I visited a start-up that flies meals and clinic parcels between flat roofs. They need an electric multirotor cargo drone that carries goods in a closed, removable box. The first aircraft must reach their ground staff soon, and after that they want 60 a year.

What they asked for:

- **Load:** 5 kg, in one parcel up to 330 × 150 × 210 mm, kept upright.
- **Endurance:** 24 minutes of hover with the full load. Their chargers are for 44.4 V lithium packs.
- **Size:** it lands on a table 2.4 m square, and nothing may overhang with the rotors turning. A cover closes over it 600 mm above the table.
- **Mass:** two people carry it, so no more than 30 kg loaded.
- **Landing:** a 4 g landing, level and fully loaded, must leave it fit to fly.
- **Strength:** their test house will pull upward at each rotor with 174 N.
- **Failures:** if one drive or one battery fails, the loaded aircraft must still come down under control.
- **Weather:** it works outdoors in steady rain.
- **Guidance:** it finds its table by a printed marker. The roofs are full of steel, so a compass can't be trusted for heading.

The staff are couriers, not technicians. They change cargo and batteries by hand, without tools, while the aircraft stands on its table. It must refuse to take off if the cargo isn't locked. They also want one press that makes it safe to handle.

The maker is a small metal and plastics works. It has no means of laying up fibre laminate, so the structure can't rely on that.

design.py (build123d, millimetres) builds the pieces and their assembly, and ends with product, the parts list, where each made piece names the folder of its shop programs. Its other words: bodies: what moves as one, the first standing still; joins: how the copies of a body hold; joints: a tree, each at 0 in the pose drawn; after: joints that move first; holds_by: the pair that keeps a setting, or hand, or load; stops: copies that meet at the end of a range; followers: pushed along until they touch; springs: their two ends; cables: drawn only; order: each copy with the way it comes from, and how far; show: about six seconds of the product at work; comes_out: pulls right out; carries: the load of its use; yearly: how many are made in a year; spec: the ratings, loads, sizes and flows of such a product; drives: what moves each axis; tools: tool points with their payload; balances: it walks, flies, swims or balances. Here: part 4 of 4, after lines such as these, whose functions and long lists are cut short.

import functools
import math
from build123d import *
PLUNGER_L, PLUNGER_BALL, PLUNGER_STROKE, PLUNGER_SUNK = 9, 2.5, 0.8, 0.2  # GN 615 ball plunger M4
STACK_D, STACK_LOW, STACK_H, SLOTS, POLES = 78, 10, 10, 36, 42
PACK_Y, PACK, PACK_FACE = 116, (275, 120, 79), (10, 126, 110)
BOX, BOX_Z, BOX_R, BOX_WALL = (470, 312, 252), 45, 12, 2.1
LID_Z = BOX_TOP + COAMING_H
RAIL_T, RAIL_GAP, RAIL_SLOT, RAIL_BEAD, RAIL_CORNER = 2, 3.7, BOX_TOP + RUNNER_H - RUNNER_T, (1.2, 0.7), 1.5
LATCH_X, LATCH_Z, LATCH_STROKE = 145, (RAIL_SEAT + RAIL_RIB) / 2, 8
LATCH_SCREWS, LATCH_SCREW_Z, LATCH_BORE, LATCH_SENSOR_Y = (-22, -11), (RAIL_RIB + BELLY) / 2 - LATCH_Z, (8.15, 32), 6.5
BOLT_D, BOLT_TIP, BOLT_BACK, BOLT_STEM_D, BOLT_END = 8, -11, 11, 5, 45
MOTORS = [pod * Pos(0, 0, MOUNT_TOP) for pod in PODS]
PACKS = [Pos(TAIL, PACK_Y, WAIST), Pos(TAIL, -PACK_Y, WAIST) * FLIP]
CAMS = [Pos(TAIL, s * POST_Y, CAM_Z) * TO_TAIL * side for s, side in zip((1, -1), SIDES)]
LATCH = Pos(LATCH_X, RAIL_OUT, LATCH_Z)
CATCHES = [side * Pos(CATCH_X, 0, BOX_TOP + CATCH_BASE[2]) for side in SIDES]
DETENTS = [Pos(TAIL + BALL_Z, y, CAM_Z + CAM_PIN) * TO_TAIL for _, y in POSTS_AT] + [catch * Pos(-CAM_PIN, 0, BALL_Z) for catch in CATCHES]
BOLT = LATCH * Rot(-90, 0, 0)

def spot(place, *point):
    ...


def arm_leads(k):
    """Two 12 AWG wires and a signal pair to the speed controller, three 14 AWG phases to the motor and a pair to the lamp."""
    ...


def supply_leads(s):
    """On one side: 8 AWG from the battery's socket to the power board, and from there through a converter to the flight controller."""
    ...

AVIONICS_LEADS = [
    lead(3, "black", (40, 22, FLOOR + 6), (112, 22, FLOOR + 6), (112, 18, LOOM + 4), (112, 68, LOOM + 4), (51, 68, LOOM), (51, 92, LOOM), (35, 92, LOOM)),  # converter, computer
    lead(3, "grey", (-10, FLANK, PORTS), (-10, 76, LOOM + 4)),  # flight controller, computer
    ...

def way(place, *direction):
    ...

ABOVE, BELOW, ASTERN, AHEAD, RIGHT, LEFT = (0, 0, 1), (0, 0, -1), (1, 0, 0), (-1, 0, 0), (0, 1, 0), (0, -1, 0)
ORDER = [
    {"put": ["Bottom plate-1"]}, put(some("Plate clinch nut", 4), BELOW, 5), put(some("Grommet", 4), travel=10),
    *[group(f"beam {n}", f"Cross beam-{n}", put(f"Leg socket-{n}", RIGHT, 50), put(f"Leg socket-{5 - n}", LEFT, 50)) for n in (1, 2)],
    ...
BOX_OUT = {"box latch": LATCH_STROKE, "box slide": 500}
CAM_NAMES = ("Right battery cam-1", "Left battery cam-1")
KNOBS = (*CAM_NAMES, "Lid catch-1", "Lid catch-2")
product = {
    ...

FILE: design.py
    "joints": [
        *[{"name": f"rotor {k + 1}", "type": "hinge", "on": "airframe", "moves": f"rotor {k + 1}", "at": tuple(spot(motor, 0, 0, STACK_LOW + STACK_H / 2)),
           "axis": way(motor, 0, 0, 1)} for k, motor in enumerate(MOTORS)],
        {"name": "box latch", "type": "slide", "on": "airframe", "moves": "latch", "at": tuple(LATCH.position), "axis": (0, 1, 0), "range": [0, LATCH_STROKE]},
        {"name": "box slide", "type": "slide", "on": "airframe", "moves": "box", "at": (0, 0, RAIL_SLOT), "axis": ASTERN, "range": [0, BOX_OUT["box slide"]],
         "after": {"box latch": LATCH_STROKE}, "comes_out": True},
        *[{"name": f"lid catch {n}", "type": "hinge", "on": "box", "moves": f"catch {n}", "at": tuple(CATCHES[n - 1].position), "axis": ABOVE, "range": [0, 90],
           "holds_by": [f"Detent ball-{n + 2}", f"Lid catch-{n}"]} for n in (1, 2)],
        *[{"name": f"detent {n}", "type": "slide", "on": "airframe" if n < 3 else "box", "moves": f"ball {n}", "at": tuple(place.position), "axis": way(place, 0, 0, -1),
           "range": [0, PLUNGER_STROKE]} for n, place in enumerate(DETENTS, 1)],
        {"name": "lid", "type": "slide", "on": "box", "moves": "lid", "at": (0, 0, LID_Z), "axis": ABOVE, "range": [0, 80], "comes_out": True, "holds_by": "hand",  # it lies on its ledge, and a hand lifts it off
         "after": {**BOX_OUT, "lid catch 1": 90, "lid catch 2": 90}},
        *[{"name": f"battery lock {n}", "type": "hinge", "on": "airframe", "moves": f"cam {n}", "at": tuple(CAMS[n - 1].position), "axis": axis, "range": [0, 90],
           "holds_by": [f"Detent ball-{n}", CAM_NAMES[n - 1]]} for n, axis in ((1, AHEAD), (2, ASTERN))],
        *[{"name": f"battery slide {n}", "type": "slide", "on": "airframe", "moves": f"battery {n}", "at": tuple(PACKS[n - 1].position), "axis": ASTERN,
           "range": [0, PACK[0] + 15], "after": {f"battery lock {n}": 90, "rotor 6": -45}, "comes_out": True} for n in (1, 2)]],  # a rear blade is turned aside first
    "stops": [
        {"joint": "box latch", "at": 0, "between": ["Latch knob-1", "Latch housing-1"]},
        {"joint": "box latch", "at": LATCH_STROKE, "between": ["Latch bolt-1", "Latch housing-1"]},
        {"joint": "box slide", "at": 0, "between": ["Box runner-1", "Rail pin-1"]},
        {"joint": "lid", "at": 0, "between": ["Box lid-1", "Cargo box-1"]},
        *[{"joint": f"battery lock {n}", "at": angle, "between": [CAM_NAMES[n - 1], f"Cam pin-{n}"]} for n in (1, 2) for angle in (0, 90)],
        *[{"joint": f"lid catch {n}", "at": angle, "between": [f"Lid catch-{n}", f"Catch pin-{n}"]} for n in (1, 2) for angle in (0, 90)],
        *[{"joint": f"battery slide {n}", "at": 0, "between": [f"Battery-{n}", "Tail panel-1"]} for n in (1, 2)]],
    "followers": [{"joint": f"detent {n}", "between": [f"Detent ball-{n}", knob], "toward": -1} for n, knob in enumerate(KNOBS, 1)],
    "springs": [{"copy": "Latch spring-1", "from": ["airframe", tuple(spot(BOLT, 0, 0, LATCH_BORE[1]))], "to": ["latch", tuple(spot(BOLT, 0, 0, BOLT_BACK))]}],
    # Direct drive at 0.083 N m/A: 22 A rated, 38 A peak; 4300 rpm gives 93 N of thrust, 2850 rpm hovers with the full load.
    "drives": [{"joint": f"rotor {n}", "by": [f"Motor stator-{n}", f"Motor bell-{n}"], "rated": 1.8, "peak": 3.1, "speed": 25800, "brake": False} for n in range(1, 7)],
    "tools": [{"on": "Cargo box-1", "at": (0, 0, BOX_Z + BOX_WALL), "payload_kg": 5}],
    "balances": True,  # it flies; at rest it stands on its skids
    # Rails:
    #   44.4 V, 62 A in hover and 228 A at peak: two 12S packs, each with 114 A at most through a 120 A socket, 8 AWG and a 120 A plug to the power board.
    #   5.3 V, 8 A, twice: a fuse and an XT30 on the power board, a converter, the flight controller's two inputs; the first also feeds the computer.
    # Packs: each output switch conducts both ways, so the cells take up what the braking rotors give back; open, it blocks both ways.
    #   The second pack closes only within 0.5 V of the first. Each reports volts, current, charge and heat on CAN, through the cut-off board.
    #   The flight controller arms only with both; if one drops out it holds the other to 120 A, which lifts 1.5 times the weight, and lands.
    # Motors 1 to 6: a 40 A fuse and an XT60 on the power board, 12 AWG through the spar, 60 A controller under the motor, three 14 AWG phases.
    #   They brake electrically and need no encoder.
    # Throttle: a pair from its own output of the flight controller straight to each speed controller. Position lamps: a pair from their arm's controller.
    # Stop button: two normally closed contacts, each on its own lead and plug, through the cut-off board to the output switch of one pack.
    #   Pressed, it takes the 44.4 V from all drives; a broken lead drops one pack only, and the other flies on.
    #   It makes the aircraft safe to handle. Turning rotors are stopped from afar, over the radio or the cellular link.
    #   One press of the radio button beside the table brakes them and then opens both packs, but only once the aircraft has landed.
    # Latch sensor: fused on the cut-off board. The flight controller arms only while it signals "bolt out"; a dead sensor or an open lead reads as unlocked.
    # Runner switch: on the same fuse. The flight controller arms only while it is closed too; an open lead reads as no box.
    # Camera and rangefinder: one USB lead to the computer. Modem: USB from the computer. Receiver, radio, status board: flight controller.
    # GNSS antennas: coax to the receiver. Front whips: coax to the modem. Rear whips: coax to the radio.
    # Power button: a pair to the wake pins of each battery socket; the packs switch their own output.
    # The wires have silicone jackets and the signal leads end in latching plugs; each lead is drawn as one plain strand
    "cables": [*[cable for k in range(6) for cable in arm_leads(k)], *supply_leads(1), *supply_leads(-1), *AVIONICS_LEADS],
    "order": ORDER,
    "show": [
        {"move": {f"rotor {k + 1}": 2205 * (-1) ** k for k in range(6)}, "seconds": 3, "steady": True},
        {"move": {"box latch": LATCH_STROKE}, "seconds": 0.3},
        {"move": {"box slide": BOX_OUT["box slide"]}, "seconds": 1},
        {"move": {"lid catch 1": 90, "lid catch 2": 90, "battery lock 1": 90, "battery lock 2": 90}, "seconds": 0.4},
        {"move": {"lid": 60}, "seconds": 0.5},
        {"move": {"lid": 0}, "seconds": 0.4},
        {"move": {"lid catch 1": 0, "lid catch 2": 0, "battery slide 1": 150, "battery slide 2": 150}, "seconds": 0.5},
        {"move": {"box slide": 0, "battery slide 1": 0, "battery slide 2": 0}, "seconds": 0.9},
        {"move": {"box latch": 0, "battery lock 1": 0, "battery lock 2": 0}, "seconds": 0.3},
        {"move": {f"rotor {k + 1}": 3240 * (-1) ** k for k in range(6)}, "seconds": 1.5, "steady": True}],
    "carries": [{"on": ["Cargo box-1"], "newtons": 49}],
    "spec": {"grams": 19600,
             "volts": 44.4, "watts": 2750, "run_hours": 0.4,
             "loads": [{"on": "Motor mount-2", "newtons": 174, "way": ABOVE, "at": tuple(MOTORS[1].position)}]}}
